**Kick-off: window cleaning robot with its own water spray**

We are to supply a corded robot that holds itself on an upright pane and cleans it, spraying its own water. It is for people whose outer windows are hard to reach. Our customer is a large home-appliance brand. It renews our contract every year and judges us by returns, so repaired units matter as much as new ones.

**Volume:** 100,000 a year.

**Size and mass, without cloths:** no more than 330 × 165 × 90 mm and 1.2 kg dry.

**Work**
- It carries 80 ml of water.
- It wipes to within 5 mm of a straight window frame.
- It keeps its hold and climbs on wet and dry glass. Cloth on glass has a friction of 0.3 to 0.6.
- The user changes the cloths without tools.

**Supply**
- The customer's adapter gives 24 V and 90 W.
- The lead stays fixed to the robot, is at least 3 m long and withstands a pull of 60 N.

**Safety**
- If the supply fails, it stays on the glass for at least 15 minutes and calls for help aloud.
- The customer's 4 mm safety rope is rated at 1,450 N. Its anchor on the robot must hold as much.
- A hand that leans on the start button with 100 N does no damage while the robot lies on its cloths.

**Environment:** outdoor glass, with spray and drips on every outer face.

**Service:** our repair shop must be able to change whatever wears out with a screwdriver, without breaking anything.

Please come back with a layout, the loads behind it, and an honest list of what still needs a test.

---

## What the pane asks for

At the mass limit, with water, the robot weighs (1.2 + 0.08) × 9.81 = 12.6 N. Friction must carry this, so suction matters more than structure. The hard case is wet glass at a friction of 0.3. Dry glass at 0.6 grips well, but drags on whatever moves.

## Two discs or two belts

| | Two belts in a cloth frame | Two round discs |
|---|---|---|
| Size at the limit | 330 × 165, chamber 280 × 115 | two of 165 mm |
| Force at 3,800 Pa | 122 N | 162 N, if full suction reaches the rims |
| What grips | the belts only | the whole cloth of the disc that stands |
| Climbing at friction 0.3 | belts must beat the weight and the cloth's drag, so they need two thirds of the force | one disc stands while the other moves |

The belts lose because they leave the cloth little pressure to wipe and seal with. Discs are wipers and feet at once: one stands and its motor swings the body round it, then they swap.

Full-size discs ask too much torque. If the cloth bears between radii of 47 and 72 mm, a 144 mm disc at 2,000 Pa presses with 33 N and drags with 33 × 0.6 × 0.060 = 1.2 N m. At 165 mm this grows by the cube, to 1.8 N m. I take 144 mm, 150 mm apart. Teeth for the cloth's hem add 0.5 mm all round, which leaves 5 mm between the discs.

The moving disc must keep spinning. Dragged along without turning, it would ask 33 × 0.6 × 0.15 = 3.0 N m of the standing one.

## One fan in the waist

A fan for each disc would stand 28 mm high above the suction duct, just where the tank and the main board have their room. One fan between the discs draws through a common figure-eight duct and blows out at both sides of the waist. The price is that a leak under one disc weakens both.

The blades end at a radius of 29.5 mm and run at 77 m/s at 25,000 rpm. Of 1.2 × 77² = 7.1 kPa I count on about half, 3.8 kPa. The controller sets the suction by the disc motors' current: about 2,000 Pa where the cloth grips, 3,800 Pa where it slips.

## Disc drives in a low duct

Between the chassis floor and the duct cover there are 22 mm, and the tank starts 7 mm above the cover's underside. An upright 385-size motor, 38 mm long, would stand in the tank. It lies flat beside the fan instead, under a hump of the cover. One worm stage turns the axis and gives 67:1, where spur gears would take two or three stages and still need a bevel.

| Axis | Needed | Given |
|---|---|---|
| Disc | 1.2 N m to spin; (1.0 × 0.075 + 0.08 × 0.18) × 9.81 = 0.9 N m to swing the full robot, 0.2 N m more if the whole lead hangs from it, plus the other disc's drag | 35 mN m × 67 × 0.52 = 1.2 N m at 70 rpm; up to 2.0 N m at the 1.5 A limit |
| Fan | 19 mN m at 25,000 rpm, 50 W | 60 W motor |

The teeth see about 27 MPa rated and 45 MPa at the peak, an estimate to be tested. The worm's lead angle of 7.2° doesn't lock by itself, so a resting disc is held by shorting its motor.

Each hollow spindle runs in two sealed 6801 bearings, one in the gear case and one in the duct cover. The cover takes its upward thrust, so it is 0.9 mm thicker from there to the screws. The gear case holds spindle, worm and motor in one moulding, so one core sets the centre distance, and it keeps grease out of the suction air.

## Water low, electronics high

The tank is at one end and the main board at the other. The robot climbs board end first, so the tank's outlet at its far end is then lowest. A small pump feeds one side nozzle, whose 40° ramp spreads the jet and turns it onto the glass. The tank's stem enters an O-ring coupling as the shell comes down.

## Pieces

| Pieces | Material | Process, and what it asks |
|---|---|---|
| Chassis, shell, duct cover, fan housing, grilles, mop rings, button, cord sleeve and clamp | ABS | moulded; about 0.7° draft, 3.5° where mould halves shut on each other |
| Gear cases, disc hubs | PC-ABS | moulded; 0.8 mm radii in loaded corners |
| Tank top and floor | clear ABS | moulded, welded ultrasonically |
| Worm wheel | acetal | moulded blank, hobbed on its bore |
| Worm | brass C360 | turned |
| Spindle | stainless steel 303 | turned, square milled |
| Impeller and shroud | PA6-GF30 | moulded, welded; bore reamed, then balanced |
| Nozzle, holder, tank coupling, lead jaws | acetal | moulded |
| Button carrier, light guide, speaker clamp | PC | moulded |
| Motor plate | galvanised steel | stamped |
| Fill plug | silicone | pressed |
| Disc seals, gaskets, battery pad | felt, foam | die cut |
| Motor bands, pump sleeve | silicone | cut from tube |
| Button spring | stainless steel 304 | coiled |
| Main and button board | FR4 | etched, populated |

At 100,000 a year moulds pay for nearly all of it. Motors, pump, valve, strainer, battery, speaker, bearings, connectors and lead are bought.

## Supply, lead and wires

At full suction the fan takes 2.5 A, logic and pump 0.2 A, and the discs share 1 A in turns: 3.7 A of the adapter's 3.75 A. If the supply fails, a 14.8 V, 650 mAh pack drives the fan through a 17.5 V converter. The fan then needs about 60 × (17.5/24)³ = 23 W and the electronics about 1 W, and 9.6 Wh × 0.9 / 24 W lasts a little over 21 minutes at some 2,000 Pa.

Two jaws hold the lead, as a crimped ferrule couldn't be changed with a screwdriver. When the clamp is screwed up to the sleeve, its hexagon cup, which leans by 10°, wedges them 0.45 mm deep into the sheath from each side. No wire crosses a moving joint. The shell's three leads have loops, so they can be plugged in while it is held up.

## Assembly and repair

Motors, worms and spindles go into the gear cases, and these into the chassis. Hubs slide on from below and are screwed from above. Then come the spray parts, the duct cover with ten screws, the battery, the fan with four screws, and the main board. The shell, with the tank on it, closes with eight screws from below. Rings and nozzle click on last.

For repair, the mop rings snap off first, since they stand in the way of the shell's screws, and then the shell comes off. The fan lifts out after four screws, and the battery behind its clip. Drives and pump need the board and cover off too. A drive comes out once its hub's screw is undone: a pressed square would have to be pulled off, so the hub's has 0.05 mm of play at its floor and, with its draft, 0.24 mm at its mouth. The squares' wear at 2.0 N m must be tested, and whether the screws keep the discs' rims from rocking by the 1 mm that this play allows. For a new lead, the clamp's two screws come out and a fine screwdriver frees the old contacts from their plug; the jaws' grip must be tested. The ribs that grip the upper bearings are crushed at the first fit and hold less at a second. So a new duct cover with its gaskets goes on whenever the old one has been off, and a worn worm wheel is changed with its whole drive, gear case included, as the lower bearing's ribs are crushed too.

## Check against the brief

| Target | Verdict |
|---|---|
| 330 × 165 × 90 mm | met: 295 × 146 × 80 over disc teeth, nozzle and fill plug |
| 1.2 kg | missed by estimate: 1.0 kg, about 0.2 kg more for the lead outside the shell, and the rope pin's bracket on top, whose mass other parts must save; then to be tested |
| 80 ml | to be tested; estimated at 84 ml |
| 5 mm from a straight frame | to be tested: the nozzle keeps the wiping edge 1.3 mm off the frame, and as the discs move in arcs, they must touch the frame at least every 45 mm |
| Hold and climb, friction 0.3 to 0.6 | to be tested, above all at friction 0.3, where the discs share 1 A and the standing one grips with 62 × 0.3 × 0.060 = 1.1 N m at most. The weight takes 12.6 of its 18.6 N of friction, which leaves about 0.7 N m against the 1.1 N m of the swing: the moving disc's spin must be shown to supply the rest, or the suction must rise |
| Cloths without tools | met: they pull off the rim, and the ring unsnaps |
| 24 V, 90 W | to be tested; 3.7 A by calculation, held by the controller |
| Lead 3 m, 60 N | length met, 3.5 m; the grip of the lead's jaws to be tested |
| 15 minutes after a failure | to be tested with a cold, aged battery; 21 by calculation for a new one |
| Call for help | speaker fitted; loudness to be tested |
| Rope, 1,450 N | missed by calculation: the floor round the pin's foot is past its yield; to be tested once changed |
| Button, 100 N | to be tested |
| Spray and drips | to be tested: the button's gap, sound slots and grilles are unsealed, so the boards need a coating if water reaches them |
| Screwdriver repair | missed: the bearing ribs hold less at a second fit, which uses up a duct cover whenever it comes off, and a gear case with every worn worm wheel; the seats must be redesigned to grip again, for instance with screwed retainers |
| 100,000 a year | not shown: moulded, turned and stamped pieces suit it, but cycle times must be worked out |

Weak spots:
- The rope's 6 mm pin presses on the chassis floor with about 796 N / (2.8 × 6 mm) = 47 MPa, above the yield of ABS. Before release, a steel bracket must take both ends of the pin and spread the pull into the chassis, for without it the robot may fall. Its size and its hold in the plastic must be worked out and tested, and it adds to a mass already at its limit. The model doesn't have this bracket yet.
- The duct cover is estimated to reach its limit for a lasting load, 21 MPa, at about 108 N on the button. That is a thin margin, so the cover must be thickened unless a load test shows no damage.
- A round disc leaves 30 mm unwiped on the diagonal of a corner.
- With the tank end up, the pump can draw air, so the controller must stop it there.

design.py (build123d, millimetres) builds the pieces and their assembly, and ends with product, the parts list, where each made piece names the folder of its shop programs. Its other words: bodies: what moves as one, the first standing still; joins: how the copies of a body hold; joints: a tree, each at 0 in the pose drawn; stops: copies that meet at the end of a range; couples: gears, screws, belts and cables; followers: pushed along until they touch; springs: their two ends; cables: drawn only; order: each copy with the way it comes from, and how far; show: about six seconds of the product at work; yearly: how many are made in a year; spec: the ratings, loads, sizes and flows of such a product; drives: what moves each axis; tools: tool points with their payload. Part 1 of 3:

FILE: design.py
"""Twin-disc window cleaning robot with pump spray.

The glass is z = 0, +y points to the button end and +x to the nozzle side. The robot stands bare:
its microfibre mops and safety rope are accessories that the user puts on, and its captive lead is drawn as far as the shell.
"""
from functools import cache
from itertools import accumulate
from math import acos, asin, atan, copysign, cos, degrees, dist, pi, radians, sin, sqrt, tan

from build123d import *


# ---------------------------------------------------------------- sizes
WALL, THIN = 2.0, 1.6
DRAFT, SHUT_OFF = 0.7, 3.5  # the lean of a moulded wall, and of one along which the mould's halves shut on each other
ROOT_R = 0.8  # in the corners where loaded walls meet
DIRECTOR, TROUGH = (0.5, 0.7), (0.15, 1.35)  # height and width of the ridge that starts an ultrasonic weld, and of the trough round it that its melt fills
SLOPE = tan(radians(DRAFT))

# Body
BELLY_Z, SEAM_Z, TOP_Z = 17, 27.5, 80
FLOOR_Z, PARTING_Z = BELLY_Z + WALL, BELLY_Z + 1.2
BELLY_R = 9.5
LAP, LAP_WALL, LAP_PLAY, RIM_WALL = 2.0, 1.2, 0.15, 2.9  # half lap at the seam
CROWN_ACROSS, CROWN_ALONG, CROWN_ENDS = 0.0004, 0.00073, 1.15e-8
# Right half of the outline at the seam: x, y, lean of the flank, blend down the flank, blend over the crown, fullness
OUTLINE = [
    (0, 139, 9, 7, 7, 0.62), (18, 138, 9, 7, 7, 0.62), (35, 133.8, 9, 7, 6.5, 0.62), (48.5, 124, 9, 7, 6, 0.62),
    (57.5, 110.5, 8.5, 7, 6, 0.62), (63, 95, 8.5, 7, 6, 0.62), (66.7, 78, 8.5, 8, 7, 0.62), (69.5, 60, 9, 9, 7.5, 0.62),
    (71.2, 46, 9, 10, 8, 0.62), (70.7, 36, 9.5, 11, 8.5, 0.6), (66.6, 27, 10.5, 15, 9.5, 0.54), (61.4, 18, 14, 24, 12.5, 0.44),
    (59.4, 8, 16.5, 28, 14.5, 0.4), (59, -2, 16.5, 29, 15, 0.4), (59.4, -12, 16.5, 28, 14.5, 0.4), (61.5, -22, 14, 24, 12.5, 0.44),
    (66.5, -30.5, 10.5, 15, 9.5, 0.54), (70.3, -39, 9.5, 10.5, 8, 0.6), (70.8, -49, 9, 9, 7.5, 0.62), (69.6, -65, 9, 8.5, 7, 0.62),
    (67.3, -82, 9, 8, 6.5, 0.62), (63.4, -100, 9, 8, 6, 0.62), (56, -116.5, 9, 8, 6, 0.62), (44, -130, 8.5, 8, 6.5, 0.62),
    (29.5, -137.3, 8.5, 8, 7, 0.62), (15, -139.7, 8, 8, 7.5, 0.62), (0, -140.3, 8, 8, 7.5, 0.62),
]
WAIST_Y = -2
GATE_RIB_X, GATE_RIB_T = (52.2, 55.3), 1.6  # the shell is fed through this rib's foot, which stands clear of the chassis
RELIEF_ROW, RELIEF_R, RELIEF_DEPTH, RELIEF_L = 16, 20, 0.5, (19, 6)  # the hollow in the left flank behind motor B: its row of the outline, radius, depth, length and run-out
WELL_D, WELL_SEAT = 7.4, 1.8
WAIST_WELLS = [(x, y, 34) for x in (52, -52) for y in (23.5, -23.5)]  # x, y, height at which the shell's boss meets it
FRONT_WELLS = [(x, 117.5, 48) for x in (39.5, -39.5)]
REAR_WELLS = [(x, -117.5, 36) for x in (39.5, -39.5)]
WELLS = WAIST_WELLS + FRONT_WELLS + REAR_WELLS
PANEL_R, LABEL, SPRUE_DISH_D = 45, (67, 31), 12
ROPE_AT, ROPE_Z, ROPE_R, ROPE_TOP_Z = (0, 127), (20.5, 26.5), 11, 31.2  # the pin; floor, roof and radius of the slot round it; its boss
ROPE_PIN, ROPE_HEAD = (6, 14), (10, 2)  # ISO 2341

# Screws for plastics: pilot, clearance hole, boss
PILOT, CLEAR, BOSS = 2.3, 3.2, 6.2
SMALL_PILOT, SMALL_CLEAR, SMALL_BOSS, PC_PILOT = 1.7, 2.5, 4.8, 1.9

# Discs
DISC_Y, DISC_R, DISC_TURN = 75, 72, 8
RIM_H, RIM_TEETH, TOOTH_H = 5, 60, 0.5
RING_RIBS, SPOKES, SNAPS = 24, 12, 6
RING_BORE_R, LEDGE_Z = 47, 7.6
HUB_R, HUB_TOP_Z, HUB_FACE_Z = 51.9, 13.6, 7.5
WINDOW_R, WINDOW_Z = (21, 33), 11.2
SNAP_W, SNAP_T, SNAP_BARB, SNAP_ROOT_Z, SNAP_TOP_Z, SNAP_SLOT = 6, 1.1, 0.4, 7, 15.8, 2.2
SEAL_D, SEAL_T, SEAL_SQUEEZE = (63, 75), 3, 0.6

# Disc drive
MODULE, TEETH, WORM_D, FACE, BACKLASH = 0.8, 67, 6.4, 6, 0.16
HELIX = degrees(asin(MODULE / WORM_D))
LEAD = pi * MODULE / cos(radians(HELIX))
WHEEL_D = MODULE * TEETH / cos(radians(HELIX))
MOTOR_Y, MOTOR_Z = DISC_Y - (WHEEL_D + WORM_D) / 2, 35
MOTOR_D, MOTOR_L, MOTOR_FACE_X, MOTOR_SHAFT, MOTOR_HOLES = 27.7, 38, 24.5, 2.3, 16  # 385 frame
MOTOR_TAGS, MOTOR_TAG_L, MOTOR_SHAFT_L = 15, 2, 12
WORM_THREAD, WORM_SHANK, WORM_COLLAR, WORM_BORE = 6.5, (21, 6), 5.4, 9  # half length; length, diameter; diameter; depth
WORM_NECK, WORM_NECK_ENDS = 4.2, (-11.5, 13)
PLATE_T, PLATE_W = 1.2, 27
BAND_T, BAND_W, BAND_BORE, SLEEVE_BORE = 1.8, 6, 27, 16.5  # silicone tube, stretched over motor and pump
BEARING, TAIL_BEARING = (12, 21, 5), (4, 9, 4)  # ISO 15 sizes 6801 and 684
LOWER_BEARING_Z, UPPER_BEARING_Z, TAIL_X = 21, 39, 15
SEAT_R, CRUSH_R, CRUSH_RIBS, WORM_HOLE = BEARING[1] / 2 + 0.08, BEARING[1] / 2 - 0.12, 12, MOTOR_SHAFT - 0.02
JOURNAL_D, TAIL_D = BEARING[0] + 0.01, TAIL_BEARING[0] + 0.005  # m5 and k5
E_CLIP = (3.2, 7, 0.6)  # DIN 6799: groove, outside, thickness
SPINDLE_Z, SQUARE, SQUARE_L, SQUARE_PLAY, SEAT_D, COLLAR_D, COLLAR_H = 9.6, 9, 10.9, 0.05, 13.5, 14.6, 1
SPINDLE_BORE_D, SPINDLE_WEB_Z, SPINDLE_FLOOR_Z, DRIVER_HOLE = 6.2, 18.5, 21, 8
WHEEL_HUB_Z = 27.5
CASE_R, CASE_Z, CASE_WELL_D, CASE_SOCKET_Z = 28.5, 29.6, 24.4, 24  # the gear case's room and floor; its bearing well, and the socket that this stands in
CASE_TAIL_X, CASE_TUNNEL, CASE_MOUTH, CASE_LIP = 21.3, 5.2, (5.2, 14.6), (1.3, 2)  # its far end; half width at the worm; length and half width at the motor; the cover's lip

# Suction duct
DUCT_R, DUCT_NECK, DUCT_WALL, MOTOR_BOX = 36, 52, 1.9, (45, 35.4)
COVER_Z, GASKET_T, GASKET_W, GASKET_SQUEEZE = 41, 2, 3.2, 0.6
COVER_TOP_Z, COVER_PAD, COVER_EAR, COVER_RIM = COVER_Z + WALL, 0.9, 12, 0.9
COVER_SCREWS = [(s * x, s * y) for s in (1, -1) for x, y in ((-31, 40), (-29, 104), (29, 104), (40.5, 68))]
NOOK_SCREWS, NOOK_R = [(s * 42.5, s * 22.5) for s in (1, -1)], 5  # they hold the cover down on the fan's side of each motor's band, in a nook of the wall
COVER_PEGS = [(36, -8), (-36, 8)]
AIR_WINDOWS, AIR_PITCH, AIR_START = 6, 35, -15
SENSOR_AT, CHIMNEY_D, PRESSURE_TAP = (0, 104.5), (7, 13), (106.9, 2.5)  # the tap's y and diameter

# Fan
FAN_R, FAN_Z, FAN_SPLIT_Z, HOOD_TOP_Z, HOOD_MOUTH_R = 35, 44.4, 57, 72, 22
FAN_LUGS = [(x, y) for x in (33, -33) for y in (23, -23)]
INLET_D, FAN_SEAT_Z, VANES = 30, 60.3, 6
IMPELLER_D, EYE_D, BLADES, BLADE_Z, BACK_Z = 61, 26.4, 9, 48.1, 54.3
FAN_CAN_D, FAN_SHAFT, FAN_COLLAR, FAN_SCREW_R, IMPELLER_HOLE = 27, 3, 5.5, 11, 2.98
BALANCE_RIM = (27, 28.4, 0.8)  # radii and height

# Top of the shell
BUTTON_Y, BUTTON_D, BUTTON_RIM, BUTTON_DOME = 85.3, 40.6, 0.9, 2.6
COLLAR_Z, BUTTON_FLANGE, BUTTON_FLAT_X, BUTTON_TRAVEL = 67.4, 1.2, 21.5, 1.6
CARRIER_Z, CARRIER_R, CARRIER_LUG_X, CARRIER_LUG_W = 63, 24.6, 29, 9.6
KEY_BOARD_Z, KEY_BOARD_T, KEY_SCREW_Y = 56.4, 1.6, 13
SWITCH_BODY, SWITCH_H, SWITCH_STROKE = 7, 12, 2
SPRING_D, SPRING_WIRE, SPRING_FREE, SPRING_TOP_Z = 14.4, 0.7, 15, 72.6
LIGHT_Y, LIGHT = 52, (9.4, 2)
SOUND_AT, SOUND_TURN = (38, 51.6), 57
SOUND_SLOTS = [(0, -2.5, 5), (2.5, 0, 3.3), (-2.5, 0, 3.3), (0, 2.5, 5)]  # along, across, length
SPEAKER_D, SPEAKER_H, SPEAKER_Z, SPEAKER_SCREW = 28, 5, 73, 19
CORD_Y, CORD_D, SLEEVE_Z, CORD_EAR, LEAD_D = -49.5, 9.6, 69.4, 10, 6
JAW, JAW_LEAN, JAW_GAP, LEAD_END_Z = (9, 4), 10, 0.6, 59  # across the flats of both jaws, and length; the lean that wedges them shut; the gap left between them
GRIP_D = 5.1  # the jaws' bore, sunk into the lead's soft sheath
FORK_X, FORK_YS, FORK_Z, FORK_GAP, BAFFLE = -30, (-28, -2, 22), 72, 3.5, (20, 30, 69.5)  # the baffle's half length, y and lower edge
GRILLE, GRILLE_Z, GRILLE_LIP, POCKET_R = (67, 18.5), 62, 1.8, 0.6
GRILLE_RIB_X, GRILLE_RIB_Y, GRILLE_RIB_Z = (31.5, 39), 14, 50.8  # its inner edge at the crown and at its foot
LOUVRE_X, LOUVRE_R, LOUVRE_LEAN, LOUVRE_T = 41.5, 65, 0.68, 1.9  # the panel; its thickness is taken along x
SLOTS, SLOT_PITCH, SLOT_W, SLOT_SLANT, SLOT_FIELD, SLOT_Z = 18, 3.5, 1.3, 30, (60, 7.5), 62.2
FIN_X, FIN_R, FIN_T = 40.8, 55, 0.9  # the curve of the fins' upright front edges, and their least thickness

# Water
TANK_Z, TANK_WALL, TANK_PLAY, TANK_BEVEL = 48, 1.8, 0.5, 1.0
TANK_SPLIT_Z = TANK_Z + WALL
TANK_FRONT = [(11.5, -61), (23, -79), (90, -84)]
TANK_STEP, TANK_STEP_H = [(7.5, -67), (19, -85), (41, -88), (41, -108), (22, -121)], 7  # leaves room for 80 ml under the neck
RIDGE_FAN = (-112, 45)  # y and z of the line from which the ridges' sections fan out
# A ridge's sections from its nose to the tank's end: lean from upright, middle x, half width, height over the skin
RIDGE = [(-30, 30.5, 5.5, 0), (-23, 30.5, 7.5, 1.3), (-13, 30.5, 9, 2.9), (0, 30, 9.5, 4), (15, 29.5, 10, 4.8), (31, 29, 10, 4.7), (47, 28.5, 10, 2.2), (60, 28.5, 9, 0)]
RIDGE_SECTION = [(0, 1), (0.35, 0.8), (0.7, 0.28), (1, 0)]  # from crest to foot, as shares of that half width and height
FILL_Y, FILL_D, FILL_PAD, FILL_LEAN, FILL_NECK, TETHER_Y, VENT_Y = -77.5, 14, 2, 5.5, 5, -95, -66
FILL_SEAT = ((-1, 11.5), (-16.5, 5.8))  # the plug's drop-shaped seat: y from the mouth and radius of its head and of its tail
FILL_SKIRT = [(0, 0, 0), (1.2, 1.2, 0.5), (2.6, 3.2, 1), (5, 7, 2)]  # its flank: depth, spread, and how far the tail draws back
PLUG_T, PLUG_SQUEEZE, TETHER_D, TONGUE_PLAY = 1.8, 0.3, 2.8, 0.15
DIMPLE_Y, DIMPLE_R, DIMPLE_L, DIMPLE_DEPTH = -1, 2.7, 6, 0.25
TANK_SCREWS = [(s * x, y) for s in (1, -1) for x, y in ((48, -95), (25, -128))]
OUTLET_AT, OUTLET_TURN = (0, -129), 31.5  # the tank's lowest point as the robot climbs; the way that its hose leaves
BARB_D, BARB_BORE, TUBE_D, TUBE_BORE = 3.2, 1.2, 4.5, 2.5
PUMP_AT, PUMP_D, PUMP_L, PORT_X, PORT_Z = (46.5, -64, 29.5), 17, 32, 4, 25.5
SADDLES_Y, VALVE_Y = (-42, -54), -82
NOZZLE_AT, NOZZLE_TURN, NOZZLE_D, NOZZLE_OUT, NOZZLE_IN, ORIFICE = (68.3, -62.5, 32.5), 35, 5.6, 4.5, 6, 0.4
ORIFICE_AT, ORIFICE_L, DEFLECTOR = 2.3, 0.8, 40  # its mouth and length, and the angle through which the jet is turned
STEM_SEAL, STEM_LAND, STEM_D, GLAND_L, STEM_TIP = (3, 1), 4.6, 3.2, 1.5, 1.2  # O-ring 3 x 1 round the nozzle's stem and the tank's
SEAL_BORE, LAND_L = 4.7, 1.4
GUIDE, NOZZLE_KEY, NOZZLE_BARB, NOZZLE_BORE = (4.9, 7), (1.2, 3), (1.4, 0.55, 1.2), 1.6  # diameter, length; width, length; width, height, place
HOLDER_D, HOLDER_L, HOLDER_FLANGE, HOLDER_KEY, HOLDER_ARM = 8, 13, (2.2, 3.6, 10.4), (9.5, 4), (3.4, 1.1)
COUPLING_Z, COUPLING_L, COUPLING_PLAY, FUNNEL = 45.8, 7.3, 0.3, (6.8, 1.2)

# Electrics
BATTERY, BATTERY_AT, POCKET_TOP_Z = (17, 54, 30), (-47, 69, 20.4), 40
BATTERY_TOP_Z, BATTERY_RIBS = BATTERY_AT[2] + BATTERY[2], [(-52.5, 44), (-51, 94.5)]
BOARD_Z, BOARD_T = 49.5, 1.6
BOARD_OUTLINE = [(-35, 45), (20.4, 45), (20.4, 63), (50, 63), (50, 104), (30, 113), (30, 125), (-30, 125), (-30, 113), (-35, 108)]
BOARD_SCREWS = [(-24, 61), (29, 69), (23, 98), (-23, 98)]
KEY_BOARD_OUTLINE = [(-8, 103), (-8, 65), (-5.5, 61), (-5.5, 45), (5.5, 45), (5.5, 61), (14.5, 72), (14.5, 95), (8, 103)]
# JST series: pitch; the header's ends beyond its pins, width and height; how far its middle lies off the pins; height with the plug in
SERIES = {"VH": (3.96, 5.8, 9.7, 11, -0.35, 16), "XH": (2.5, 4.9, 5.8, 7, -0.5, 9.8), "PH": (2, 3.9, 4.5, 6, -0.55, 8), "ZH": (1.5, 3, 3.5, 4.5, -0.45, 5.6)}
# The main board's headers: series, pins, first pin, turn. Only the two disc motors, whose pins are alike, share a kind
HEADERS = {
    "supply": ("VH", 2, (-18, 51), 0), "fan": ("VH", 3, (9, 51), 0), "battery": ("XH", 3, (-31.5, 92), 90), "speaker": ("ZH", 2, (-31.5, 68.25), 90),
    "motor B": ("PH", 2, (-31.5, 49), 90), "motor A": ("PH", 2, (46, 67), 90), "pump": ("XH", 2, (45.5, 75), 90), "keys": ("PH", 5, (43, 85), 90),
}
KEY_HEADER = ("PH", 5, (7.5, 81.3), 90)  # its mouth looks sideways

ON_FLOOR = (Align.CENTER, Align.CENTER, Align.MIN)
BOTH_ENDS = [Rot(0, 0, 0), Rot(0, 0, 180)]
NOZZLE_PLACE = Pos(NOZZLE_AT) * Rot(0, 0, NOZZLE_TURN) * Rot(0, 90, 0)


# ---------------------------------------------------------------- moulded features
def turned(*corners):
    """A solid of revolution about z through (radius, z) corners; a third size rounds a corner."""
    section = Face(Wire.make_polygon([(r, 0, z) for r, z, *_ in corners]))
    for r, z, rounding in (corner for corner in corners if len(corner) == 3):
        section = section.fillet_2d(rounding, [section.vertices().sort_by_distance((r, 0, z))[0]])
    return Solid.revolve(section, 360, Axis.Z)


def pin(at, z0, z1, d):
    return Solid.make_cylinder(d / 2, abs(z1 - z0), Plane((at[0], at[1], min(z0, z1))))


def post(at, root, tip, d):
    """A drafted round post or core pin, d across at its tip."""
    big, small = d / 2 + SLOPE * abs(tip - root), d / 2
    return Solid.make_cone(*((big, small) if tip > root else (small, big)), abs(tip - root), Plane((at[0], at[1], min(root, tip))))


def pilot(at, mouth, bottom, d=PILOT):
    """The cored hole for a thread-forming screw, d across at its mouth."""
    return post(at, mouth, bottom, d - 2 * SLOPE * abs(bottom - mouth))


def rise(outline, root, tip, draft=DRAFT):
    """An outline at height root, drafted toward tip."""
    face = outline.faces()[0]
    solid = Solid.extrude_taper(face if face.normal_at().Z > 0 else -face, (0, 0, abs(tip - root)), draft)
    return Pos(0, 0, root) * (solid if tip > root else solid.mirror(Plane.XY))


def rib(a, b, root, tip, t=1.3):
    """A drafted straight rib from a to b, t thick at its tip."""
    a, b = (Vector(*tuple(end)[:2]) for end in (a, b))
    face = Face.make_rect((b - a).length, t + 2 * SLOPE * abs(tip - root), Plane((a + b) / 2, x_dir=b - a, z_dir=(0, 0, 1)))
    return rise(face, root, tip)


def fin(corners, root, t, draft=DRAFT):
    """A radial rib along x through (radius, z) corners, t thick at height root and drafted away from it."""
    side = Solid.extrude(Face(Wire.make_polygon([(r, -t, z) for r, z in corners])), (0, 2 * t, 0))
    heights = sorted({root, min(z for _, z in corners), max(z for _, z in corners)})
    flank = [(t / 2 - tan(radians(draft)) * abs(z - root), z) for z in heights]
    flank = [(flank[0][0], heights[0] - 0.5), *flank, (flank[-1][0], heights[-1] + 0.5)]
    return side & Solid.extrude(Face(Wire.make_polygon([(0, y, z) for y, z in flank] + [(0, -y, z) for y, z in flank[::-1]])), (100, 0, 0))


def cradle(r, length, draft=DRAFT):
    """The room of a U-shaped seat that opens upward, round an axis along x."""
    edges = [Edge.make_three_point_arc((0, -r, 0), (0, 0, -r), (0, r, 0))]
    mouth = r + 20 * tan(radians(draft))
    edges += Wire.make_polygon([(0, r, 0), (0, mouth, 20), (0, -mouth, 20), (0, -r, 0)], close=False).edges()
    return Pos(-length / 2, 0, 0) * Solid.extrude(Face(Wire(edges)), (length, 0, 0))


def spigot(root, tip):
    """(radius, z) corners of a plain hose spigot, from its root to its tip; a clip holds the hose on it."""
    way = 1 if tip > root else -1
    return [(BARB_D / 2 + 0.1, root), (BARB_D / 2, root + way * 0.6), (BARB_D / 2 - 0.05, tip - way * 0.8), (TUBE_BORE / 2, tip)]


def barb(root, tip):
    """(radius, z) corners of a hose barb, from its root to its tip."""
    ridge = (root + tip) / 2
    return [(BARB_D / 2 - 0.2, root), (BARB_D / 2 - 0.2, ridge), (BARB_D / 2 + 0.1, ridge), (TUBE_BORE / 2, tip)]


def seat_wall(floor, mouth):
    """(radius, z) corners of a bearing's seat, from its floor to its lead-in."""
    return [(SEAT_R, floor), (SEAT_R + 0.05, mouth - copysign(0.4, mouth - floor)), (SEAT_R + 0.4, mouth)]


def crush_ribs(floor, mouth):
    """The ribs in that seat which grip the bearing. They are 0.15 to 0.24 tight across, more than the moulding scatters."""
    way = copysign(1, mouth - floor)
    crest = [(CRUSH_R, floor), (CRUSH_R + 0.045, mouth - way), (SEAT_R + 0.1, mouth - way * 0.5)]
    one = fin([(SEAT_R + 0.5, floor), *crest, (SEAT_R + 0.5, mouth - way * 0.5)], floor, 1.3)
    return [Rot(0, 0, k * 360 / CRUSH_RIBS) * one for k in range(CRUSH_RIBS)]


def seal_stem(shoulder):
    """(radius, z) corners of the stem that carries an O-ring, from the land above its shoulder down to its tip."""
    tip = shoulder - GLAND_L - STEM_TIP
    return [(STEM_LAND / 2, shoulder), (STEM_D / 2, shoulder), (STEM_D / 2, tip + 0.3), (STEM_D / 2 - 0.2, tip), (0, tip)]


def seal_socket(shoulder):
    """(radius, z) corners of the bore that takes that stem, from its floor up past the O-ring."""
    gland, floor = shoulder - GLAND_L, shoulder - GLAND_L - STEM_TIP - 0.2
    return [(BARB_BORE / 2, floor), (STEM_D / 2 + 0.1, floor), (STEM_D / 2 + 0.1, gland), (SEAL_BORE / 2, gland), (SEAL_BORE / 2, shoulder + 1)]


def rounded(corners, r):
    with BuildSketch() as sketch:
        Polygon(*corners, align=None)
        fillet(sketch.vertices(), r)
    return sketch.sketch


def roots(part, z):
    """The edges along which walls stand on the part's largest level face at height z."""
    floor = part.faces().filter_by(Plane.XY).filter_by_position(Axis.Z, z - 0.01, z + 0.01).sort_by(SortBy.AREA)[-1]
    return [edge for wire in floor.inner_wires() for edge in wire.edges()]


def eared(r, ears, ear_r, turn=0):
    """A disc with two ears, each for one screw."""
    with BuildSketch() as sketch:
        Circle(r)
        SlotCenterToCenter(2 * ears, 2 * ear_r, rotation=turn)
    return sketch.sketch


# ---------------------------------------------------------------- the skin
STATIONS = [0, *accumulate(dist(a[:2], b[:2]) for a, b in zip(OUTLINE, OUTLINE[1:]))]


def crown(x, y):
    return TOP_Z - CROWN_ACROSS * x * x - CROWN_ALONG * y * y - CROWN_ENDS * y ** 4


def on_crown(y, lift=0.0):
    """The plane that touches the crown on the centreline."""
    return Pos(0, y, crown(0, y) + lift) * Rot(degrees(atan(crown(0, y + 0.5) - crown(0, y - 0.5))), 0, 0)


def inward(k, inset, z):
    """The point of row k that lies inset inside the seam's outline, at height z."""
    here = Vector(*OUTLINE[k][:2])
    if 0 < k < len(OUTLINE) - 1:
        along = ((here - Vector(*OUTLINE[k - 1][:2])).normalized() + (Vector(*OUTLINE[k + 1][:2]) - here).normalized()).normalized()
    else:
        along = Vector(-1 if k else 1, 0)
    return here + Vector(along.Y, -along.X) * inset + Vector(0, 0, z)


def flank(k, z, wall):
    lean = radians(OUTLINE[k][2])
    return inward(k, wall / cos(lean) + (z - SEAM_Z) * tan(lean), z)


def half(point, side=1):
    """A curve from end to end through one point of each row: on the right (1), the left (-1) or the centreline (0)."""
    points = [Vector(side * p.X, p.Y, p.Z + (1 - side * side) * CROWN_ACROSS * p.X ** 2) for p in map(point, range(len(OUTLINE)))]
    ends = [Vector(points[1].X / STATIONS[1], 0, 0), Vector(-points[-2].X / (STATIONS[-1] - STATIONS[-2]), 0, 0)]
    return Wire([Edge.make_spline(points, [end + Vector(0, -1e-5, 0) * (side == 0) for end in ends], parameters=STATIONS, scale=False)])


def sweep_round(curves):
    """The right and left face through these curves."""
    return [Shell.make_loft([half(curve, side) for curve in curves], ruled=len(curves) == 2).face() for side in (1, -1)]


def level(point):
    return Face(Wire([half(point, 1).edge(), half(point, -1).edge()]))


def blend(k, wall):
    """The four control points of the blend from flank to crown in row k."""
    down, over, full = OUTLINE[k][3:]
    corner = flank(k, TOP_Z, wall)
    for _ in range(4):
        corner = flank(k, crown(corner.X, corner.Y) - wall, wall)
    start = flank(k, corner.Z - down + 0.7 * wall, wall)
    end = corner + (inward(k, over - 0.7 * wall, 0) - inward(k, 0, 0))
    end = Vector(end.X, end.Y, crown(end.X, end.Y) - wall)
    return start, start + (corner - start) * full, end + (corner - end) * full, end


@cache
def skin(wall=0.0, bottom=SEAM_Z):
    """The body above the seam, or with wall the room inside it: leaning flank, blend and crown."""
    blends = [blend(k, wall) for k in range(len(OUTLINE))]

    def foot(k):
        return flank(k, bottom, wall)

    def bend(t):
        weights = ((1 - t) ** 3, 3 * t * (1 - t) ** 2, 3 * t * t * (1 - t), t ** 3)
        return lambda k: sum((p * w for p, w in zip(blends[k], weights)), Vector())

    top = Shell.make_loft([half(bend(1), side) for side in (1, 0, -1)]).face()
    return Solid(Shell([level(foot), *sweep_round([foot, bend(0)]), *sweep_round([bend(k / 6) for k in range(7)]), top])).fix()


def slab(lower, upper):
    return Solid(Shell([level(lower), *sweep_round([lower, upper]), level(upper)])).fix()


def band(wall, z0, z1):
    """A slice of the leaning flank."""
    return slab(lambda k: flank(k, z0, wall), lambda k: flank(k, z1, wall))


@cache
def belly(wall=0.0, side=0.0, top=SEAM_Z):
    """The body below the seam, or with a floor of wall and a rim of side the room inside it."""
    across, high = BELLY_R - side, BELLY_R - wall

    def rim(k):
        return inward(k, side - 0.05 * bool(wall), top)

    def bend(angle):
        a = radians(angle)
        return lambda k: inward(k, side + 0.05 + across * (1 - cos(a)), BELLY_Z + wall + high * (1 - sin(a) / sin(radians(84))))

    return Solid(Shell([level(rim), *sweep_round([rim, bend(0)]), *sweep_round([bend(a) for a in range(0, 85, 14)]), level(bend(84))])).fix()


def tank_plan(grow):
    with BuildSketch() as plan:
        Polygon(*[(-x, y) for x, y in TANK_FRONT], (-90, -170), (90, -170), *TANK_FRONT[::-1], align=None)
        fillet(plan.vertices().filter_by_position(Axis.X, -30, 30), 8)
        if grow:
            offset(amount=grow, kind=Kind.INTERSECTION)
    return plan.sketch


def tank_bay(wall):
    """The recess for the tank, grown by wall."""
    return rise(tank_plan(TANK_PLAY + wall + SLOPE * (TOP_Z + 5 - TANK_Z)), TOP_Z + 5, TANK_Z - wall)


def grille_window(shrink=0.0):
    """The right window of the waist, along x; it narrows inward."""
    with BuildSketch() as window:
        SlotOverall(GRILLE[0] - 2 * shrink + 1, GRILLE[1] - 2 * shrink + 1)
    return Plane.YZ.location * Pos(WAIST_Y, GRILLE_Z) * rise(window.sketch, 90, 25)


def louvre_side(behind):
    """All that lies outside the right grille's curved, leaning panel, or outside a face behind it."""
    foot = Plane((LOUVRE_X + LOUVRE_R - behind + 15 * LOUVRE_LEAN, WAIST_Y, GRILLE_Z - 15), x_dir=(1, 0, 0))
    return Solid.extrude(Face(Wire.make_circle(LOUVRE_R, foot)), (-30 * LOUVRE_LEAN, 0, 30))


def grille_bay():
    return grille_window() & louvre_side(LOUVRE_T + 0.1)


def sound_slots(side):
    with BuildSketch() as slots:
        for along, across, length in SOUND_SLOTS:
            with Locations(Pos(SOUND_AT) * Rot(0, 0, SOUND_TURN) * Pos(along, across)):
                SlotOverall(length, 0.9)
    return slots.sketch if side > 0 else slots.sketch.mirror(Plane.YZ)


def light_outline(grow):
    with BuildSketch() as outline:
        with Locations((0, LIGHT_Y)):
            SlotOverall(LIGHT[0] + 2 * grow, LIGHT[1] + 2 * grow, rotation=90)
    return outline.sketch


def nozzle_notch():
    return Pos(NOZZLE_AT) * Rot(0, 0, NOZZLE_TURN) * Rot(180, 0, 0) * cradle(NOZZLE_D / 2 + 0.35, 20, SHUT_OFF)


def motor_relief():
    """A shallow hollow up the inside of the left flank, where the waist comes close to the rear rim of motor B."""
    across, (high, run) = inward(RELIEF_ROW, 1, 0) - inward(RELIEF_ROW, 0, 0), RELIEF_L
    foot = Plane(flank(RELIEF_ROW, SEAM_Z - 1, WALL - RELIEF_DEPTH), x_dir=across, z_dir=(0, 0, 1)).location * Rot(0, OUTLINE[RELIEF_ROW][2], 0)
    hollow = turned((0, 0), (RELIEF_R, 0), (RELIEF_R, high), (RELIEF_R - 2 * RELIEF_DEPTH, high + run), (0, high + run))
    return (foot * Pos(RELIEF_R, 0) * hollow).mirror(Plane.YZ) & skin(WALL - RELIEF_DEPTH, SEAM_Z - 1)


def on_nozzle(s):
    return (NOZZLE_PLACE * Pos(0, 0, s)).position


def rope_slot():
    """The safety rope's way round its pin, 8 wide and 6 high for a 4 mm rope or its doubled loop; it opens toward the button end."""
    floor, roof = ROPE_Z
    wedge = rise(Face.make_rect(roof - floor + 40 * SLOPE, 4 * ROPE_R), 20, -ROPE_R - 1)
    return Plane((*ROPE_AT, (floor + roof) / 2), x_dir=(0, 0, 1), z_dir=(0, 1, 0)).location * (cradle(ROPE_R, 8) & wedge)


SPEAKER_AT = (-SOUND_AT[0], SOUND_AT[1])
SPEAKER_SCREWS = [(SPEAKER_AT[0], SPEAKER_AT[1] + s * SPEAKER_SCREW) for s in (1, -1)]
CARRIER_SCREWS = [(s * CARRIER_LUG_X, BUTTON_Y) for s in (1, -1)]
CORD_SCREWS = [(s * CORD_EAR, CORD_Y) for s in (1, -1)]
KEY_SCREWS = [(0, BUTTON_Y + s * KEY_SCREW_Y) for s in (1, -1)]


# ---------------------------------------------------------------- shell and trim
def make_top_shell(windows=True):
    with BuildPart() as shell:
        add(skin())
        # Soft rims round the button and the cord entry
        for y, r, high, run in ((BUTTON_Y, BUTTON_D / 2 + 1.2, BUTTON_RIM, 4.6), (CORD_Y, CORD_D / 2 + 1, 0.9, 3.6)):
            with BuildSketch(Plane(on_crown(y) * Plane.XZ.location)):
                with BuildLine():
                    Polyline((r + run, -1.1), (r + run, -3), (0, -3), (0, high), (r, high))
                    Spline((r, high), (r + run, -1.1), tangents=((1, -0.25), (1, -0.4)))
                make_face()
            revolve(axis=Axis.Z.located(on_crown(y)))
        add(on_crown(LIGHT_Y, -0.6) * Pos(0, -LIGHT_Y) * rise(light_outline(2.2), 0, 1, 45))
        # The room inside, less what hangs in it
        with BuildPart(mode=Mode.SUBTRACT) as room:
            add(skin(WALL, SEAM_Z - 1))
            add(tank_bay(WALL), mode=Mode.SUBTRACT)
            fillet(room.edges(Select.NEW), ROOT_R)
            add(post((0, BUTTON_Y), TOP_Z + 2, COLLAR_Z, BUTTON_D + 3.6), mode=Mode.SUBTRACT)
            fillet(room.edges(Select.NEW), ROOT_R)
            add(motor_relief())
            add(post(SPEAKER_AT, TOP_Z, SPEAKER_Z - 3, SPEAKER_D + 2.9), mode=Mode.SUBTRACT)
            add([post(at, TOP_Z, at[2], BOSS) for at in WAIST_WELLS + FRONT_WELLS], mode=Mode.SUBTRACT)
            add([post(at, TANK_Z, at[2], BOSS) for at in REAR_WELLS], mode=Mode.SUBTRACT)
            add([rib((x * 0.9, y), (x * 1.4, y), TOP_Z, z + 1, 1.0) for x, y, z in WAIST_WELLS], mode=Mode.SUBTRACT)
            # Ribs that back the grilles, and that keep the rope's pin, the nozzle's holder and the battery down
            backing = fin([(GRILLE_RIB_X[0], TOP_Z), (GRILLE_RIB_X[1], GRILLE_RIB_Z), (70, GRILLE_RIB_Z), (70, TOP_Z)], TOP_Z, 1.7)
            add([Pos(0, WAIST_Y + s * GRILLE_RIB_Y) * end * backing for s in (1, -1) for end in BOTH_ENDS], mode=Mode.SUBTRACT)
            add(rib((0, ROPE_AT[1] - 1.5), (0, ROPE_AT[1] + 12), TOP_Z, ROPE_TOP_Z + ROPE_HEAD[1] + 0.3, 1.0), mode=Mode.SUBTRACT)
            add(rib(on_nozzle(1 - NOZZLE_IN - HOLDER_L), on_nozzle(2), TOP_Z, NOZZLE_AT[2] + HOLDER_D / 2 + 0.15, 1.0), mode=Mode.SUBTRACT)
            add([rib((x, y), (-75, y), TOP_Z, BATTERY_TOP_Z + 0.3, 1.0) for x, y in BATTERY_RIBS], mode=Mode.SUBTRACT)
            # Forks in which the supply's wires wedge, beside the fan, and a baffle between their loop and its rotor
            for x in (FORK_X + FORK_GAP / 2 + 0.5, FORK_X - FORK_GAP / 2 - 0.5):
                add([rib((x, y - 3), (x, y + 3), TOP_Z, FORK_Z, 1.0) for y in FORK_YS], mode=Mode.SUBTRACT)
            add(rib((-BAFFLE[0], BAFFLE[1]), BAFFLE[:2], TOP_Z, BAFFLE[2], 1.0), mode=Mode.SUBTRACT)
            for places, z in ((CARRIER_SCREWS, CARRIER_Z + THIN), (SPEAKER_SCREWS, SPEAKER_Z - SPEAKER_H), (CORD_SCREWS, SLEEVE_Z)):
                add([post(at, TOP_Z, z, SMALL_BOSS) for at in places], mode=Mode.SUBTRACT)
        add(band(LAP_WALL, SEAM_Z - 0.5, SEAM_Z + LAP + 0.2), mode=Mode.SUBTRACT)
        # The rib that the shell is fed through
        inner, outer, over = *GATE_RIB_X, SEAM_Z + LAP + 0.6
        gate = [(inner, SEAM_Z), (outer, SEAM_Z), (outer + 0.1, over), (outer + 1.6, over), (inner - 0.2, over + 15.5)]
        add(Pos(0, WAIST_Y) * fin(gate, over + 10, GATE_RIB_T))
        with BuildPart(mode=Mode.SUBTRACT) as bay:
            add(tank_bay(0))
            fillet(bay.faces().sort_by(Axis.Z)[0].edges(), TANK_PLAY)
        # Openings in the crown
        add(post((0, BUTTON_Y), TOP_Z + 2, COLLAR_Z - 1, BUTTON_D + 0.4), mode=Mode.SUBTRACT)
        add(pin((0, CORD_Y), SLEEVE_Z, TOP_Z + 2, CORD_D), mode=Mode.SUBTRACT)
        add(post(SPEAKER_AT, SPEAKER_Z - 4, SPEAKER_Z, SPEAKER_D + 0.3), mode=Mode.SUBTRACT)
        add(post(SPEAKER_AT, SPEAKER_Z - 1, TOP_Z, SPEAKER_D - 2.4) & skin(WALL - 0.2, SEAM_Z - 1), mode=Mode.SUBTRACT)
        with BuildSketch(Plane.XY.offset(SPEAKER_Z)):
            add([sound_slots(1), sound_slots(-1), light_outline(0.1)])
        extrude(amount=10, mode=Mode.SUBTRACT)
        # Screw holes, the tank's outlet and the nozzle's notch
        add([pilot(at, at[2], 50.5) for at in WAIST_WELLS] + [pilot(at, at[2], 64) for at in FRONT_WELLS], mode=Mode.SUBTRACT)
        add([pilot(at, at[2], TANK_Z - 1.2) for at in REAR_WELLS], mode=Mode.SUBTRACT)
        for places, z in ((CARRIER_SCREWS, CARRIER_Z + THIN), (SPEAKER_SCREWS, SPEAKER_Z - SPEAKER_H), (CORD_SCREWS, SLEEVE_Z)):
            add([pilot(at, z, crown(*at) - 1.4, SMALL_PILOT) for at in places], mode=Mode.SUBTRACT)
        add([pin(at, TANK_Z - WALL, TANK_Z, SMALL_CLEAR) for at in TANK_SCREWS], mode=Mode.SUBTRACT)
        add([pin(OUTLET_AT, TANK_Z - WALL, TANK_Z, STEM_LAND + 1), nozzle_notch()], mode=Mode.SUBTRACT)
        if windows:
            add([grille_bay(), grille_bay().mirror(Plane.YZ)], mode=Mode.SUBTRACT)
    return shell.part


# The grille's barbs at its sill and its lintel: the ledge's x, y, the height of the rim, which way it stands, and the length of its ramp
GRILLE_BARBS = [(x, WAIST_Y + s * 8, GRILLE_Z + up * (GRILLE[1] / 2 - drop), up, ramp) for s in (1, -1) for x, up, drop, ramp in ((49.2, -1, 0, 2.2), (37.1, 1, 0.15, 1.6))]


@cache
def make_right_grille():
    with BuildPart() as grille:
        add(grille_window(0.1))
        add(skin(), mode=Mode.INTERSECT)
        add(louvre_side(LOUVRE_T), mode=Mode.INTERSECT)
        # The pocket, less the deep fins that hang from its roof between the openings
        with BuildPart(mode=Mode.SUBTRACT) as pocket:
            add(grille_window(GRILLE_LIP))
            add(louvre_side(0), mode=Mode.INTERSECT)
            fillet(pocket.faces().filter_by(GeomType.EXTRUSION).edges(), POCKET_R)
            with BuildPart(mode=Mode.SUBTRACT):
                with BuildSketch(Plane.YZ.offset(FIN_X + 12)):
                    with Locations((WAIST_Y, GRILLE_Z)):
                        with GridLocations(SLOT_PITCH, 0, SLOTS - 1, 1):
                            Rectangle(FIN_T, 1.2 * GRILLE[1], rotation=SLOT_SLANT)
                extrude(amount=-24, taper=-DRAFT)
                add(pin((FIN_X + FIN_R, WAIST_Y), TANK_Z, TOP_Z, 2 * FIN_R), mode=Mode.SUBTRACT)
        with BuildSketch(Plane.YZ.offset(30)):
            with Locations((WAIST_Y, SLOT_Z)):
                with GridLocations(SLOT_PITCH, 0, SLOTS, 1):
                    Rectangle(SLOT_W, GRILLE[1], rotation=SLOT_SLANT)
                SlotOverall(*SLOT_FIELD, mode=Mode.INTERSECT)
        extrude(amount=40, mode=Mode.SUBTRACT)
        # Four barbs catch behind the shell's wall
        for x, y, z, up, ramp in GRILLE_BARBS:
            with BuildSketch(Plane.XZ.offset(-y)):
                Polygon(*[(x - back, z + up * high) for back, high in ((ramp, -0.7), (ramp, -0.1), (ramp / 4, 0.4), (0, 0.4), (0, -0.7))][::-up], align=None)
            extrude(amount=2.5, both=True)
    return grille.part


def make_left_grille():
    with BuildPart() as grille:
        add(make_right_grille())
        mirror(about=Plane.YZ, mode=Mode.REPLACE)
    return grille.part


def button_dome(wall):
    """The ball that the button's face is part of; it leans with the crown."""
    r = (BUTTON_D ** 2 / 4 + BUTTON_DOME ** 2) / (2 * BUTTON_DOME)
    centre = (on_crown(BUTTON_Y) * Pos(0, 0, BUTTON_RIM + BUTTON_DOME - r)).position - Vector(0, BUTTON_Y)
    return Solid.make_sphere(r - wall, Plane(centre, x_dir=(0, 0, -1), z_dir=(1, 0, 0)))


def make_button():
    foot = COLLAR_Z - BUTTON_FLANGE
    with BuildPart() as button:
        add(pilot((0, 0), COLLAR_Z, TOP_Z, BUTTON_D))
        add(button_dome(0), mode=Mode.INTERSECT)
        fillet(button.faces().filter_by(GeomType.SPHERE).edges(), 0.6)
        add(pin((0, 0), foot, COLLAR_Z, BUTTON_D + 4))
        # Hollow, with a stem for the switch and a crossed seat for the spring
        with BuildPart(mode=Mode.SUBTRACT) as hollow:
            add(pilot((0, 0), foot, TOP_Z, BUTTON_D - 2 * THIN))
            add(button_dome(1.8), mode=Mode.INTERSECT)
            fillet(hollow.faces().filter_by(GeomType.SPHERE).edges(), ROOT_R)
            for turn in (0, 90):
                add(Rot(0, 0, turn) * rib((-8.5, 0), (8.5, 0), TOP_Z, SPRING_TOP_Z, 1.0), mode=Mode.SUBTRACT)
                add(Rot(0, 0, turn) * rib((-6.4, 0), (6.4, 0), SPRING_TOP_Z, KEY_BOARD_Z + KEY_BOARD_T + SWITCH_H, 0.9), mode=Mode.SUBTRACT)
        with Locations((0, BUTTON_D / 2 + 2.2, foot)):
            Box(2.6, 3, BUTTON_FLANGE, align=ON_FLOOR, mode=Mode.SUBTRACT)
        # A flat on the flange keeps the gate's stub off the carrier
        with Locations((BUTTON_FLAT_X, 0, foot)):
            Box(3, BUTTON_D, BUTTON_FLANGE, align=(Align.MIN, Align.CENTER, Align.MIN), mode=Mode.SUBTRACT)
    return button.part


def make_button_carrier():
    floor = CARRIER_Z + THIN
    with BuildPart() as carrier:
        with BuildSketch(mode=Mode.PRIVATE) as plate:
            add(eared(CARRIER_R, CARRIER_LUG_X, CARRIER_LUG_W / 2))
            with Locations((0, (LIGHT_Y - BUTTON_Y - 8) / 2)):
                RectangleRounded(9, BUTTON_Y - LIGHT_Y + 8, 2)
        add(rise(plate.sketch, CARRIER_Z, floor))
        # Guide wall with a key, the spring's collar, the light guide's socket and the board's bosses
        add(post((0, 0), floor, COLLAR_Z - 0.2, 2 * CARRIER_R - 0.4) - post((0, 0), COLLAR_Z, floor, BUTTON_D + 4.5))
        add(rib((0, BUTTON_D / 2 + 1), (0, CARRIER_R - 1), floor, COLLAR_Z - 0.2, 2))
        # Two gussets carry each ear
        gusset = fin([(CARRIER_R - 1.8, floor), (CARRIER_LUG_X + 1.6, floor), (CARRIER_LUG_X + 1.5, floor + 1), (CARRIER_R + 1, COLLAR_Z - 0.2), (CARRIER_R - 1.8, COLLAR_Z - 0.2)], floor, 1.1)
        add([end * Pos(0, s * (CARRIER_LUG_W / 2 - 1)) * gusset for end in BOTH_ENDS for s in (1, -1)])
        add(post((0, 0), floor, floor + 1.6, SPRING_D - 2 * SPRING_WIRE - 0.4))
        add(post((0, 0), floor + 1.6, CARRIER_Z, 1.5 * SWITCH_BODY), mode=Mode.SUBTRACT)
        with BuildSketch(Plane.XY.offset(CARRIER_Z)):
            with Locations((0, LIGHT_Y - BUTTON_Y)):
                SlotOverall(LIGHT[0] + 0.4, LIGHT[1] + 0.4, rotation=90)
        extrude(amount=THIN, mode=Mode.SUBTRACT)
        for y in (KEY_SCREW_Y, -KEY_SCREW_Y):
            add([post((0, y), CARRIER_Z, KEY_BOARD_Z + KEY_BOARD_T, SMALL_BOSS), post((0, y), floor, floor + 1, SMALL_BOSS)])
            add(pilot((0, y), KEY_BOARD_Z + KEY_BOARD_T, floor - 0.4, PC_PILOT), mode=Mode.SUBTRACT)
        with Locations(*[(x, 0, CARRIER_Z) for x, _ in CARRIER_SCREWS]):
            Cylinder(SMALL_CLEAR / 2, THIN, align=ON_FLOOR, mode=Mode.SUBTRACT)
    return carrier.part


LIGHT_SHOULDER_Z = crown(0, LIGHT_Y + LIGHT[0] / 2 + 1) - WALL - 0.1


def make_light_guide():
    with BuildPart() as guide:
        add(rise(light_outline(0), LIGHT_SHOULDER_Z, TOP_Z))
        split(bisect_by=Plane(on_crown(LIGHT_Y, 0.4)), keep=Keep.BOTTOM)
        add(rise(light_outline(0.8), LIGHT_SHOULDER_Z, CARRIER_Z + THIN))
    return guide.part


SLEEVE_TOP_Z = crown(0, CORD_Y) + 0.6


def make_cord_sleeve():
    with BuildPart() as sleeve:
        extrude(Pos(0, 0, SLEEVE_Z - THIN) * eared(6.5, CORD_EAR, 3), THIN)
        add(post((0, 0), SLEEVE_Z, SLEEVE_TOP_Z, CORD_D - 0.7))
        add(post((0, 0), SLEEVE_Z - THIN, SLEEVE_TOP_Z, 7), mode=Mode.SUBTRACT)
        add([pin((x, 0), SLEEVE_Z - THIN, SLEEVE_Z, SMALL_CLEAR) for x, _ in CORD_SCREWS], mode=Mode.SUBTRACT)
    return sleeve.part


CLAMP_Z = SLEEVE_Z - THIN

def hexagon(flats):
    with BuildSketch() as outline:
        RegularPolygon(flats / 2, 6, major_radius=False, rotation=30)
    return outline.sketch


def make_cord_clamp():
    """Its cup wedges two jaws shut round the lead under the sleeve, so that the lead can't be pulled, pushed or twisted."""
    flats, floor = JAW[0], CLAMP_Z - JAW[1] - 0.3
    with BuildPart() as clamp:
        extrude(Pos(0, 0, CLAMP_Z - THIN) * eared(7.5, CORD_EAR, 3), THIN)
        add(rise(hexagon(flats + 2.6), CLAMP_Z - THIN, floor - THIN, JAW_LEAN))
        add([rise(hexagon(flats), CLAMP_Z, floor, JAW_LEAN), pin((0, 0), floor - THIN, floor, LEAD_D + 0.3)], mode=Mode.SUBTRACT)
        add([pin((x, 0), CLAMP_Z - THIN, CLAMP_Z, SMALL_CLEAR) for x, _ in CORD_SCREWS], mode=Mode.SUBTRACT)
    return clamp.part


def make_speaker_clamp():
    with BuildPart() as clamp:
        extrude(eared(SPEAKER_D / 2 + 1.5, SPEAKER_SCREW, 3.2, 90), -THIN)
        add(pin((0, 0), -THIN, 0, SPEAKER_D - 6), mode=Mode.SUBTRACT)
        add([pin((0, s * SPEAKER_SCREW), -THIN, 0, SMALL_CLEAR) for s in (1, -1)], mode=Mode.SUBTRACT)
        # A collar round the speaker's rim
        add(post((0, 0), 0, 1.6, SPEAKER_D + 2.6) - post((0, 0), 1.6, 0, SPEAKER_D + 0.3))
    return clamp.part


# ---------------------------------------------------------------- tank and spray
@cache
def tank_ridge(wall):
    """The right of the two soft ridges that run along the tank and round down over its end; their feet sink into the skin."""
    shares = [(-across, up) for across, up in RIDGE_SECTION[:0:-1]] + RIDGE_SECTION
    with BuildPart() as ridge:
        for lean, middle, wide, high in RIDGE:
            plane = Plane((0, *RIDGE_FAN), x_dir=(1, 0, 0), z_dir=Vector(0, -1, 0).rotate(Axis.X, lean))
            points = []
            for across, up in shares:
                ray = Axis(plane.from_local_coords((middle + across * wide, 0)), plane.y_dir)
                reach = max((p - ray.position).dot(ray.direction) for p, _ in skin(wall).find_intersection_points(ray))
                points.append((middle + across * wide, reach + up * high - 0.25))
            with BuildSketch(plane):
                with BuildLine():
                    Spline(*points)
                    Polyline(points[-1], *[(x, r - 4) for x, r in (points[-1], points[0])], points[0])
                make_face()
        loft()
    return ridge.part


FILL_Z = crown(0, FILL_Y) + FILL_PAD
FILL_PLANE = Pos(0, FILL_Y, FILL_Z) * Rot(FILL_LEAN, 0, 0)


def fill_seat(wall):
    """The mound that the plug lies on."""
    (head_y, head_r), (tail_y, tail_r) = FILL_SEAT
    with BuildPart() as seat:
        for depth, spread, back in FILL_SKIRT:
            head, tail, grow = Vector(0, head_y), Vector(0, tail_y - back), spread - 0.4 * wall
            side = Vector(1, 0).rotate(Axis.Z, -degrees(asin((head_r - tail_r) / (head - tail).length)))
            with BuildSketch(Plane(FILL_PLANE).offset(-depth - wall)):
                with BuildLine():
                    ends = [ThreePointArc(*[centre + way * (r + grow) for way in (side, Vector(0, s), Vector(-side.X, side.Y))]) for centre, r, s in ((head, head_r, 1), (tail, tail_r, -1))]
                    for t in (0, 1):
                        Line(ends[0] @ t, ends[1] @ t)
                make_face()
        loft()
    return seat.part


def tank_body(wall, foot):
    """The tank from foot upward, or with wall the room inside it."""
    with BuildPart() as body:
        add([skin(wall), tank_ridge(wall), tank_ridge(wall).mirror(Plane.YZ), fill_seat(wall)])
        add(rise(tank_plan(-wall), foot, TOP_Z + 5), mode=Mode.INTERSECT)
    return body.part


TANK_SHOULDER_Z = COUPLING_Z - FUNNEL[1] - LAND_L


def front_edges(body):
    """Where the tank's front wall meets its crown and flanks."""
    curved = body.faces().filter_by(GeomType.BSPLINE)
    front = (body.faces() - curved).filter_by_position(Axis.Z, TANK_SPLIT_Z + 1, FILL_Z - FILL_NECK)
    return [edge for edge in front.edges() if edge in curved.edges()]


def make_tank_top():
    with BuildPart() as tank:
        add(tank_body(0, TANK_SPLIT_Z))
        # The bevel along its joint with the shell
        chamfer(front_edges(tank), TANK_BEVEL)
        with BuildPart(mode=Mode.SUBTRACT) as room:
            add(tank_body(TANK_WALL, TANK_SPLIT_Z - 1))
            fillet(front_edges(room), ROOT_R)
            add(post((0, FILL_Y), TOP_Z, FILL_Z - FILL_NECK, FILL_D + 2.8), mode=Mode.SUBTRACT)
        # Mouth; under the plug, the hole for its tether and an air vent
        add(post((0, FILL_Y), FILL_Z + 2, FILL_Z - FILL_NECK - 1, FILL_D - 0.1), mode=Mode.SUBTRACT)
        add([pin((0, y), crown(0, y) - 3, TOP_Z, d) for y, d in ((TETHER_Y, TETHER_D), (VENT_Y, 1))], mode=Mode.SUBTRACT)
    return tank.part


def weld_ring(high, foot, crest):
    """A ridge that runs round the middle of the tank's weld face, from the floor of its trough."""
    middle, z = TANK_WALL / 2, TANK_SPLIT_Z - TROUGH[0]

    def side(low, top):
        flanks = slab(lambda k: flank(k, z, middle + low), lambda k: flank(k, z, middle + top) + Vector(0, 0, high))
        return flanks & rise(tank_plan(-middle - low), z, z + high, degrees(atan((top - low) / high)))

    return side(-foot / 2, -crest / 2) - side(foot / 2, crest / 2)


def make_tank_floor(welded=True):
    """Without welded, the moulding with its energy director, which melts flat."""
    with BuildPart() as floor:
        add(band(0, TANK_Z, TANK_SPLIT_Z))
        add(rise(tank_plan(0), TANK_Z - 1, TOP_Z), mode=Mode.INTERSECT)
        if not welded:
            add(weld_ring(2 * TROUGH[0], TROUGH[1], TROUGH[1] - 0.02), mode=Mode.SUBTRACT)
            add(weld_ring(*DIRECTOR, 0.1))
        # The tongue that locates the top for ultrasonic welding
        with BuildPart():
            add(band(TANK_WALL + TONGUE_PLAY, TANK_Z + 1, TANK_SPLIT_Z + 1.8))
            add(rise(tank_plan(-TANK_WALL - TONGUE_PLAY), TANK_Z, TOP_Z), mode=Mode.INTERSECT)
            room = slab(lambda k: flank(k, TANK_SPLIT_Z + 2, TANK_WALL + 1.4) - Vector(0, 0, 4), lambda k: flank(k, TANK_SPLIT_Z + 2, TANK_WALL + 1.3))
            add(room & rise(tank_plan(-TANK_WALL - 1.35), TANK_SPLIT_Z + 3, TANK_Z - 1), mode=Mode.SUBTRACT)
        # A raised middle drains into the channel round it
        step = rounded([(-x, y) for x, y in TANK_STEP] + TANK_STEP[::-1], 4)
        add(rise(step, TANK_SPLIT_Z, TANK_SPLIT_Z + TANK_STEP_H, 2))
        fillet(roots(floor, TANK_SPLIT_Z), ROOT_R)
        fillet(floor.faces().sort_by(Axis.Z)[-1].edges(), ROOT_R + TANK_WALL)
        with BuildPart(mode=Mode.SUBTRACT) as hollow:
            add(rise(offset(step, -TANK_WALL, mode=Mode.PRIVATE), TANK_Z, TANK_Z + TANK_STEP_H, 2))
            fillet(hollow.faces().sort_by(Axis.Z)[-1].edges(), ROOT_R)
        # Blind bosses and the outlet
        add([post(at, TANK_SPLIT_Z, TANK_Z + 6.6, SMALL_BOSS) for at in TANK_SCREWS])
        add([pilot(at, TANK_Z, TANK_Z + 5.3, SMALL_PILOT) for at in TANK_SCREWS], mode=Mode.SUBTRACT)
        add(Pos(OUTLET_AT) * turned((0, TANK_Z), (STEM_LAND / 2 + 0.1, TANK_Z), (STEM_LAND / 2, COUPLING_Z), *seal_stem(TANK_SHOULDER_Z)))
        add(pin(OUTLET_AT, TANK_SHOULDER_Z - GLAND_L - STEM_TIP, TANK_SPLIT_Z, BARB_BORE), mode=Mode.SUBTRACT)
    return floor.part


def make_fill_plug():
    tether_z, r, bead = FILL_Z + (TETHER_Y - FILL_Y) * tan(radians(FILL_LEAN)) - TANK_WALL - 0.3, FILL_D / 2 + PLUG_SQUEEZE, FILL_Z - FILL_NECK - 0.1
    stud = TETHER_D / 2 + 0.2
    with BuildPart() as plug:
        with BuildSketch(Plane(FILL_PLANE)) as flap:
            right = [(4.6, -21.4), (11.8, -1.5), (9, 6.2), (4, 9.6), (3.6, 12.6)]
            Polygon(*right, *[(-x, y) for x, y in right[::-1]], align=None)
            for tip, rounding in zip(right, (3, 11, 6, 2, 1.6)):
                fillet([v for v in flap.vertices() if dist((abs(v.X), v.Y), tip) < 0.01], rounding)
        extrude(amount=PLUG_T)
        fillet(plug.faces().sort_by(Axis.Z)[-1].edges(), 0.6)
        # The drop-shaped dimple in its back
        with BuildSketch(Plane(FILL_PLANE).offset(PLUG_T)):
            with Locations((0, DIMPLE_Y)):
                Circle(DIMPLE_R)
                touch = Vector(0, DIMPLE_R).rotate(Axis.Z, -degrees(acos(DIMPLE_R / DIMPLE_L)))
                Polygon((0, DIMPLE_L), (-touch.X, touch.Y), (touch.X, touch.Y), align=None)
        extrude(amount=-DIMPLE_DEPTH, mode=Mode.SUBTRACT)
        # Hollow stopper, whose bead snaps under the neck, and the tether's stud
        with BuildPart():
            with Locations((0, FILL_Y)):
                add(turned((r - 1.75, FILL_Z + 3), (r, FILL_Z + 3), (r, bead), (r + 0.3, bead - 0.2), (r - 0.7, bead - 1.8), (r - 1.6, bead - 1.8)))
            with Locations((0, TETHER_Y)):
                add(turned((0, TOP_Z), (stud, TOP_Z), (stud, tether_z), (stud + 0.5, tether_z), (0.9, tether_z - 2.6), (0, tether_z - 2.6)))
            split(bisect_by=Plane(FILL_PLANE).offset(0.5), keep=Keep.BOTTOM)
    return plug.part


NOZZLE_SHOULDER = -NOZZLE_IN - GUIDE[1] - LAND_L


def deflector():
    """The notch in the nozzle's tip. The whole jet strikes its ramp, which spreads it into a flat fan and turns it onto the glass, 30 mm beside the disc."""
    roof, start, end = -ORIFICE, ORIFICE_AT + 0.6, NOZZLE_OUT + 1
    with BuildPart() as notch:
        with BuildSketch(Plane.XZ):
            Polygon((roof, ORIFICE_AT), (NOZZLE_D, ORIFICE_AT - 0.1), (NOZZLE_D, end), (roof + (end - start) * tan(radians(DEFLECTOR)), end), (roof, start), align=None)
        extrude(amount=NOZZLE_D, both=True)
    return notch.part


def make_nozzle():
    """+x looks at the glass. It is pushed into its holder from outside, one way round only, and clicks in; a pull of about 15 N takes it out, and the water pushes with 2 N."""
    guide, (wide, high, place) = GUIDE[0] / 2, NOZZLE_BARB
    with BuildPart() as nozzle:
        add(turned((0, NOZZLE_OUT), (NOZZLE_D / 2 - 0.6, NOZZLE_OUT), (NOZZLE_D / 2 - 0.15, NOZZLE_OUT - 0.5), (NOZZLE_D / 2, -NOZZLE_IN),
                   (guide, -NOZZLE_IN), (guide, 0.3 - NOZZLE_IN - GUIDE[1]), (STEM_LAND / 2, -NOZZLE_IN - GUIDE[1]), *seal_stem(NOZZLE_SHOULDER)))
        # The key below, and above it the barb with a ramp each way
        with Locations((guide - 0.4, 0, -NOZZLE_IN)):
            Box(NOZZLE_D / 2 - guide + 0.3, *NOZZLE_KEY, align=(Align.MIN, Align.CENTER, Align.MAX))
        with BuildSketch(Plane.XZ):
            with Locations((-guide, -NOZZLE_IN - place)):
                catch = tan(radians(30))
                Polygon((0.3, 0.3 * catch), (-high, -high * catch), (-high, -0.7), (0.3, -2.2), align=None)
        extrude(amount=wide / 2, both=True)
        add(pilot((0, 0), NOZZLE_SHOULDER - GLAND_L - STEM_TIP, ORIFICE_AT - ORIFICE_L, NOZZLE_BORE), mode=Mode.SUBTRACT)
        add(pin((0, 0), 0, ORIFICE_AT, ORIFICE), mode=Mode.SUBTRACT)
        add(deflector(), mode=Mode.SUBTRACT)
    return nozzle.part


def barb_window():
    """The window in the holder's arm, into which the nozzle's barb clicks."""
    wide, _, place = NOZZLE_BARB
    return Solid.make_box(3 * HOLDER_D, wide + 0.3, 1.8, Plane((-3 * HOLDER_D - GUIDE[0] / 2 - 0.05, -wide / 2 - 0.15, -place - 1.8)))


def arm_gap():
    """The gap in the holder's side, in which its spring arm stands."""
    inner, outer, half = 0.75 - GUIDE[0] / 2, -HOLDER_FLANGE[2], HOLDER_ARM[0] / 2 + 1.45
    with BuildSketch() as gap:
        Polygon((0.7, 0), (inner, half), (outer, half), (outer, -half), (inner, -half), align=None)
    return rise(gap.sketch, 0, -GUIDE[1], SHUT_OFF)
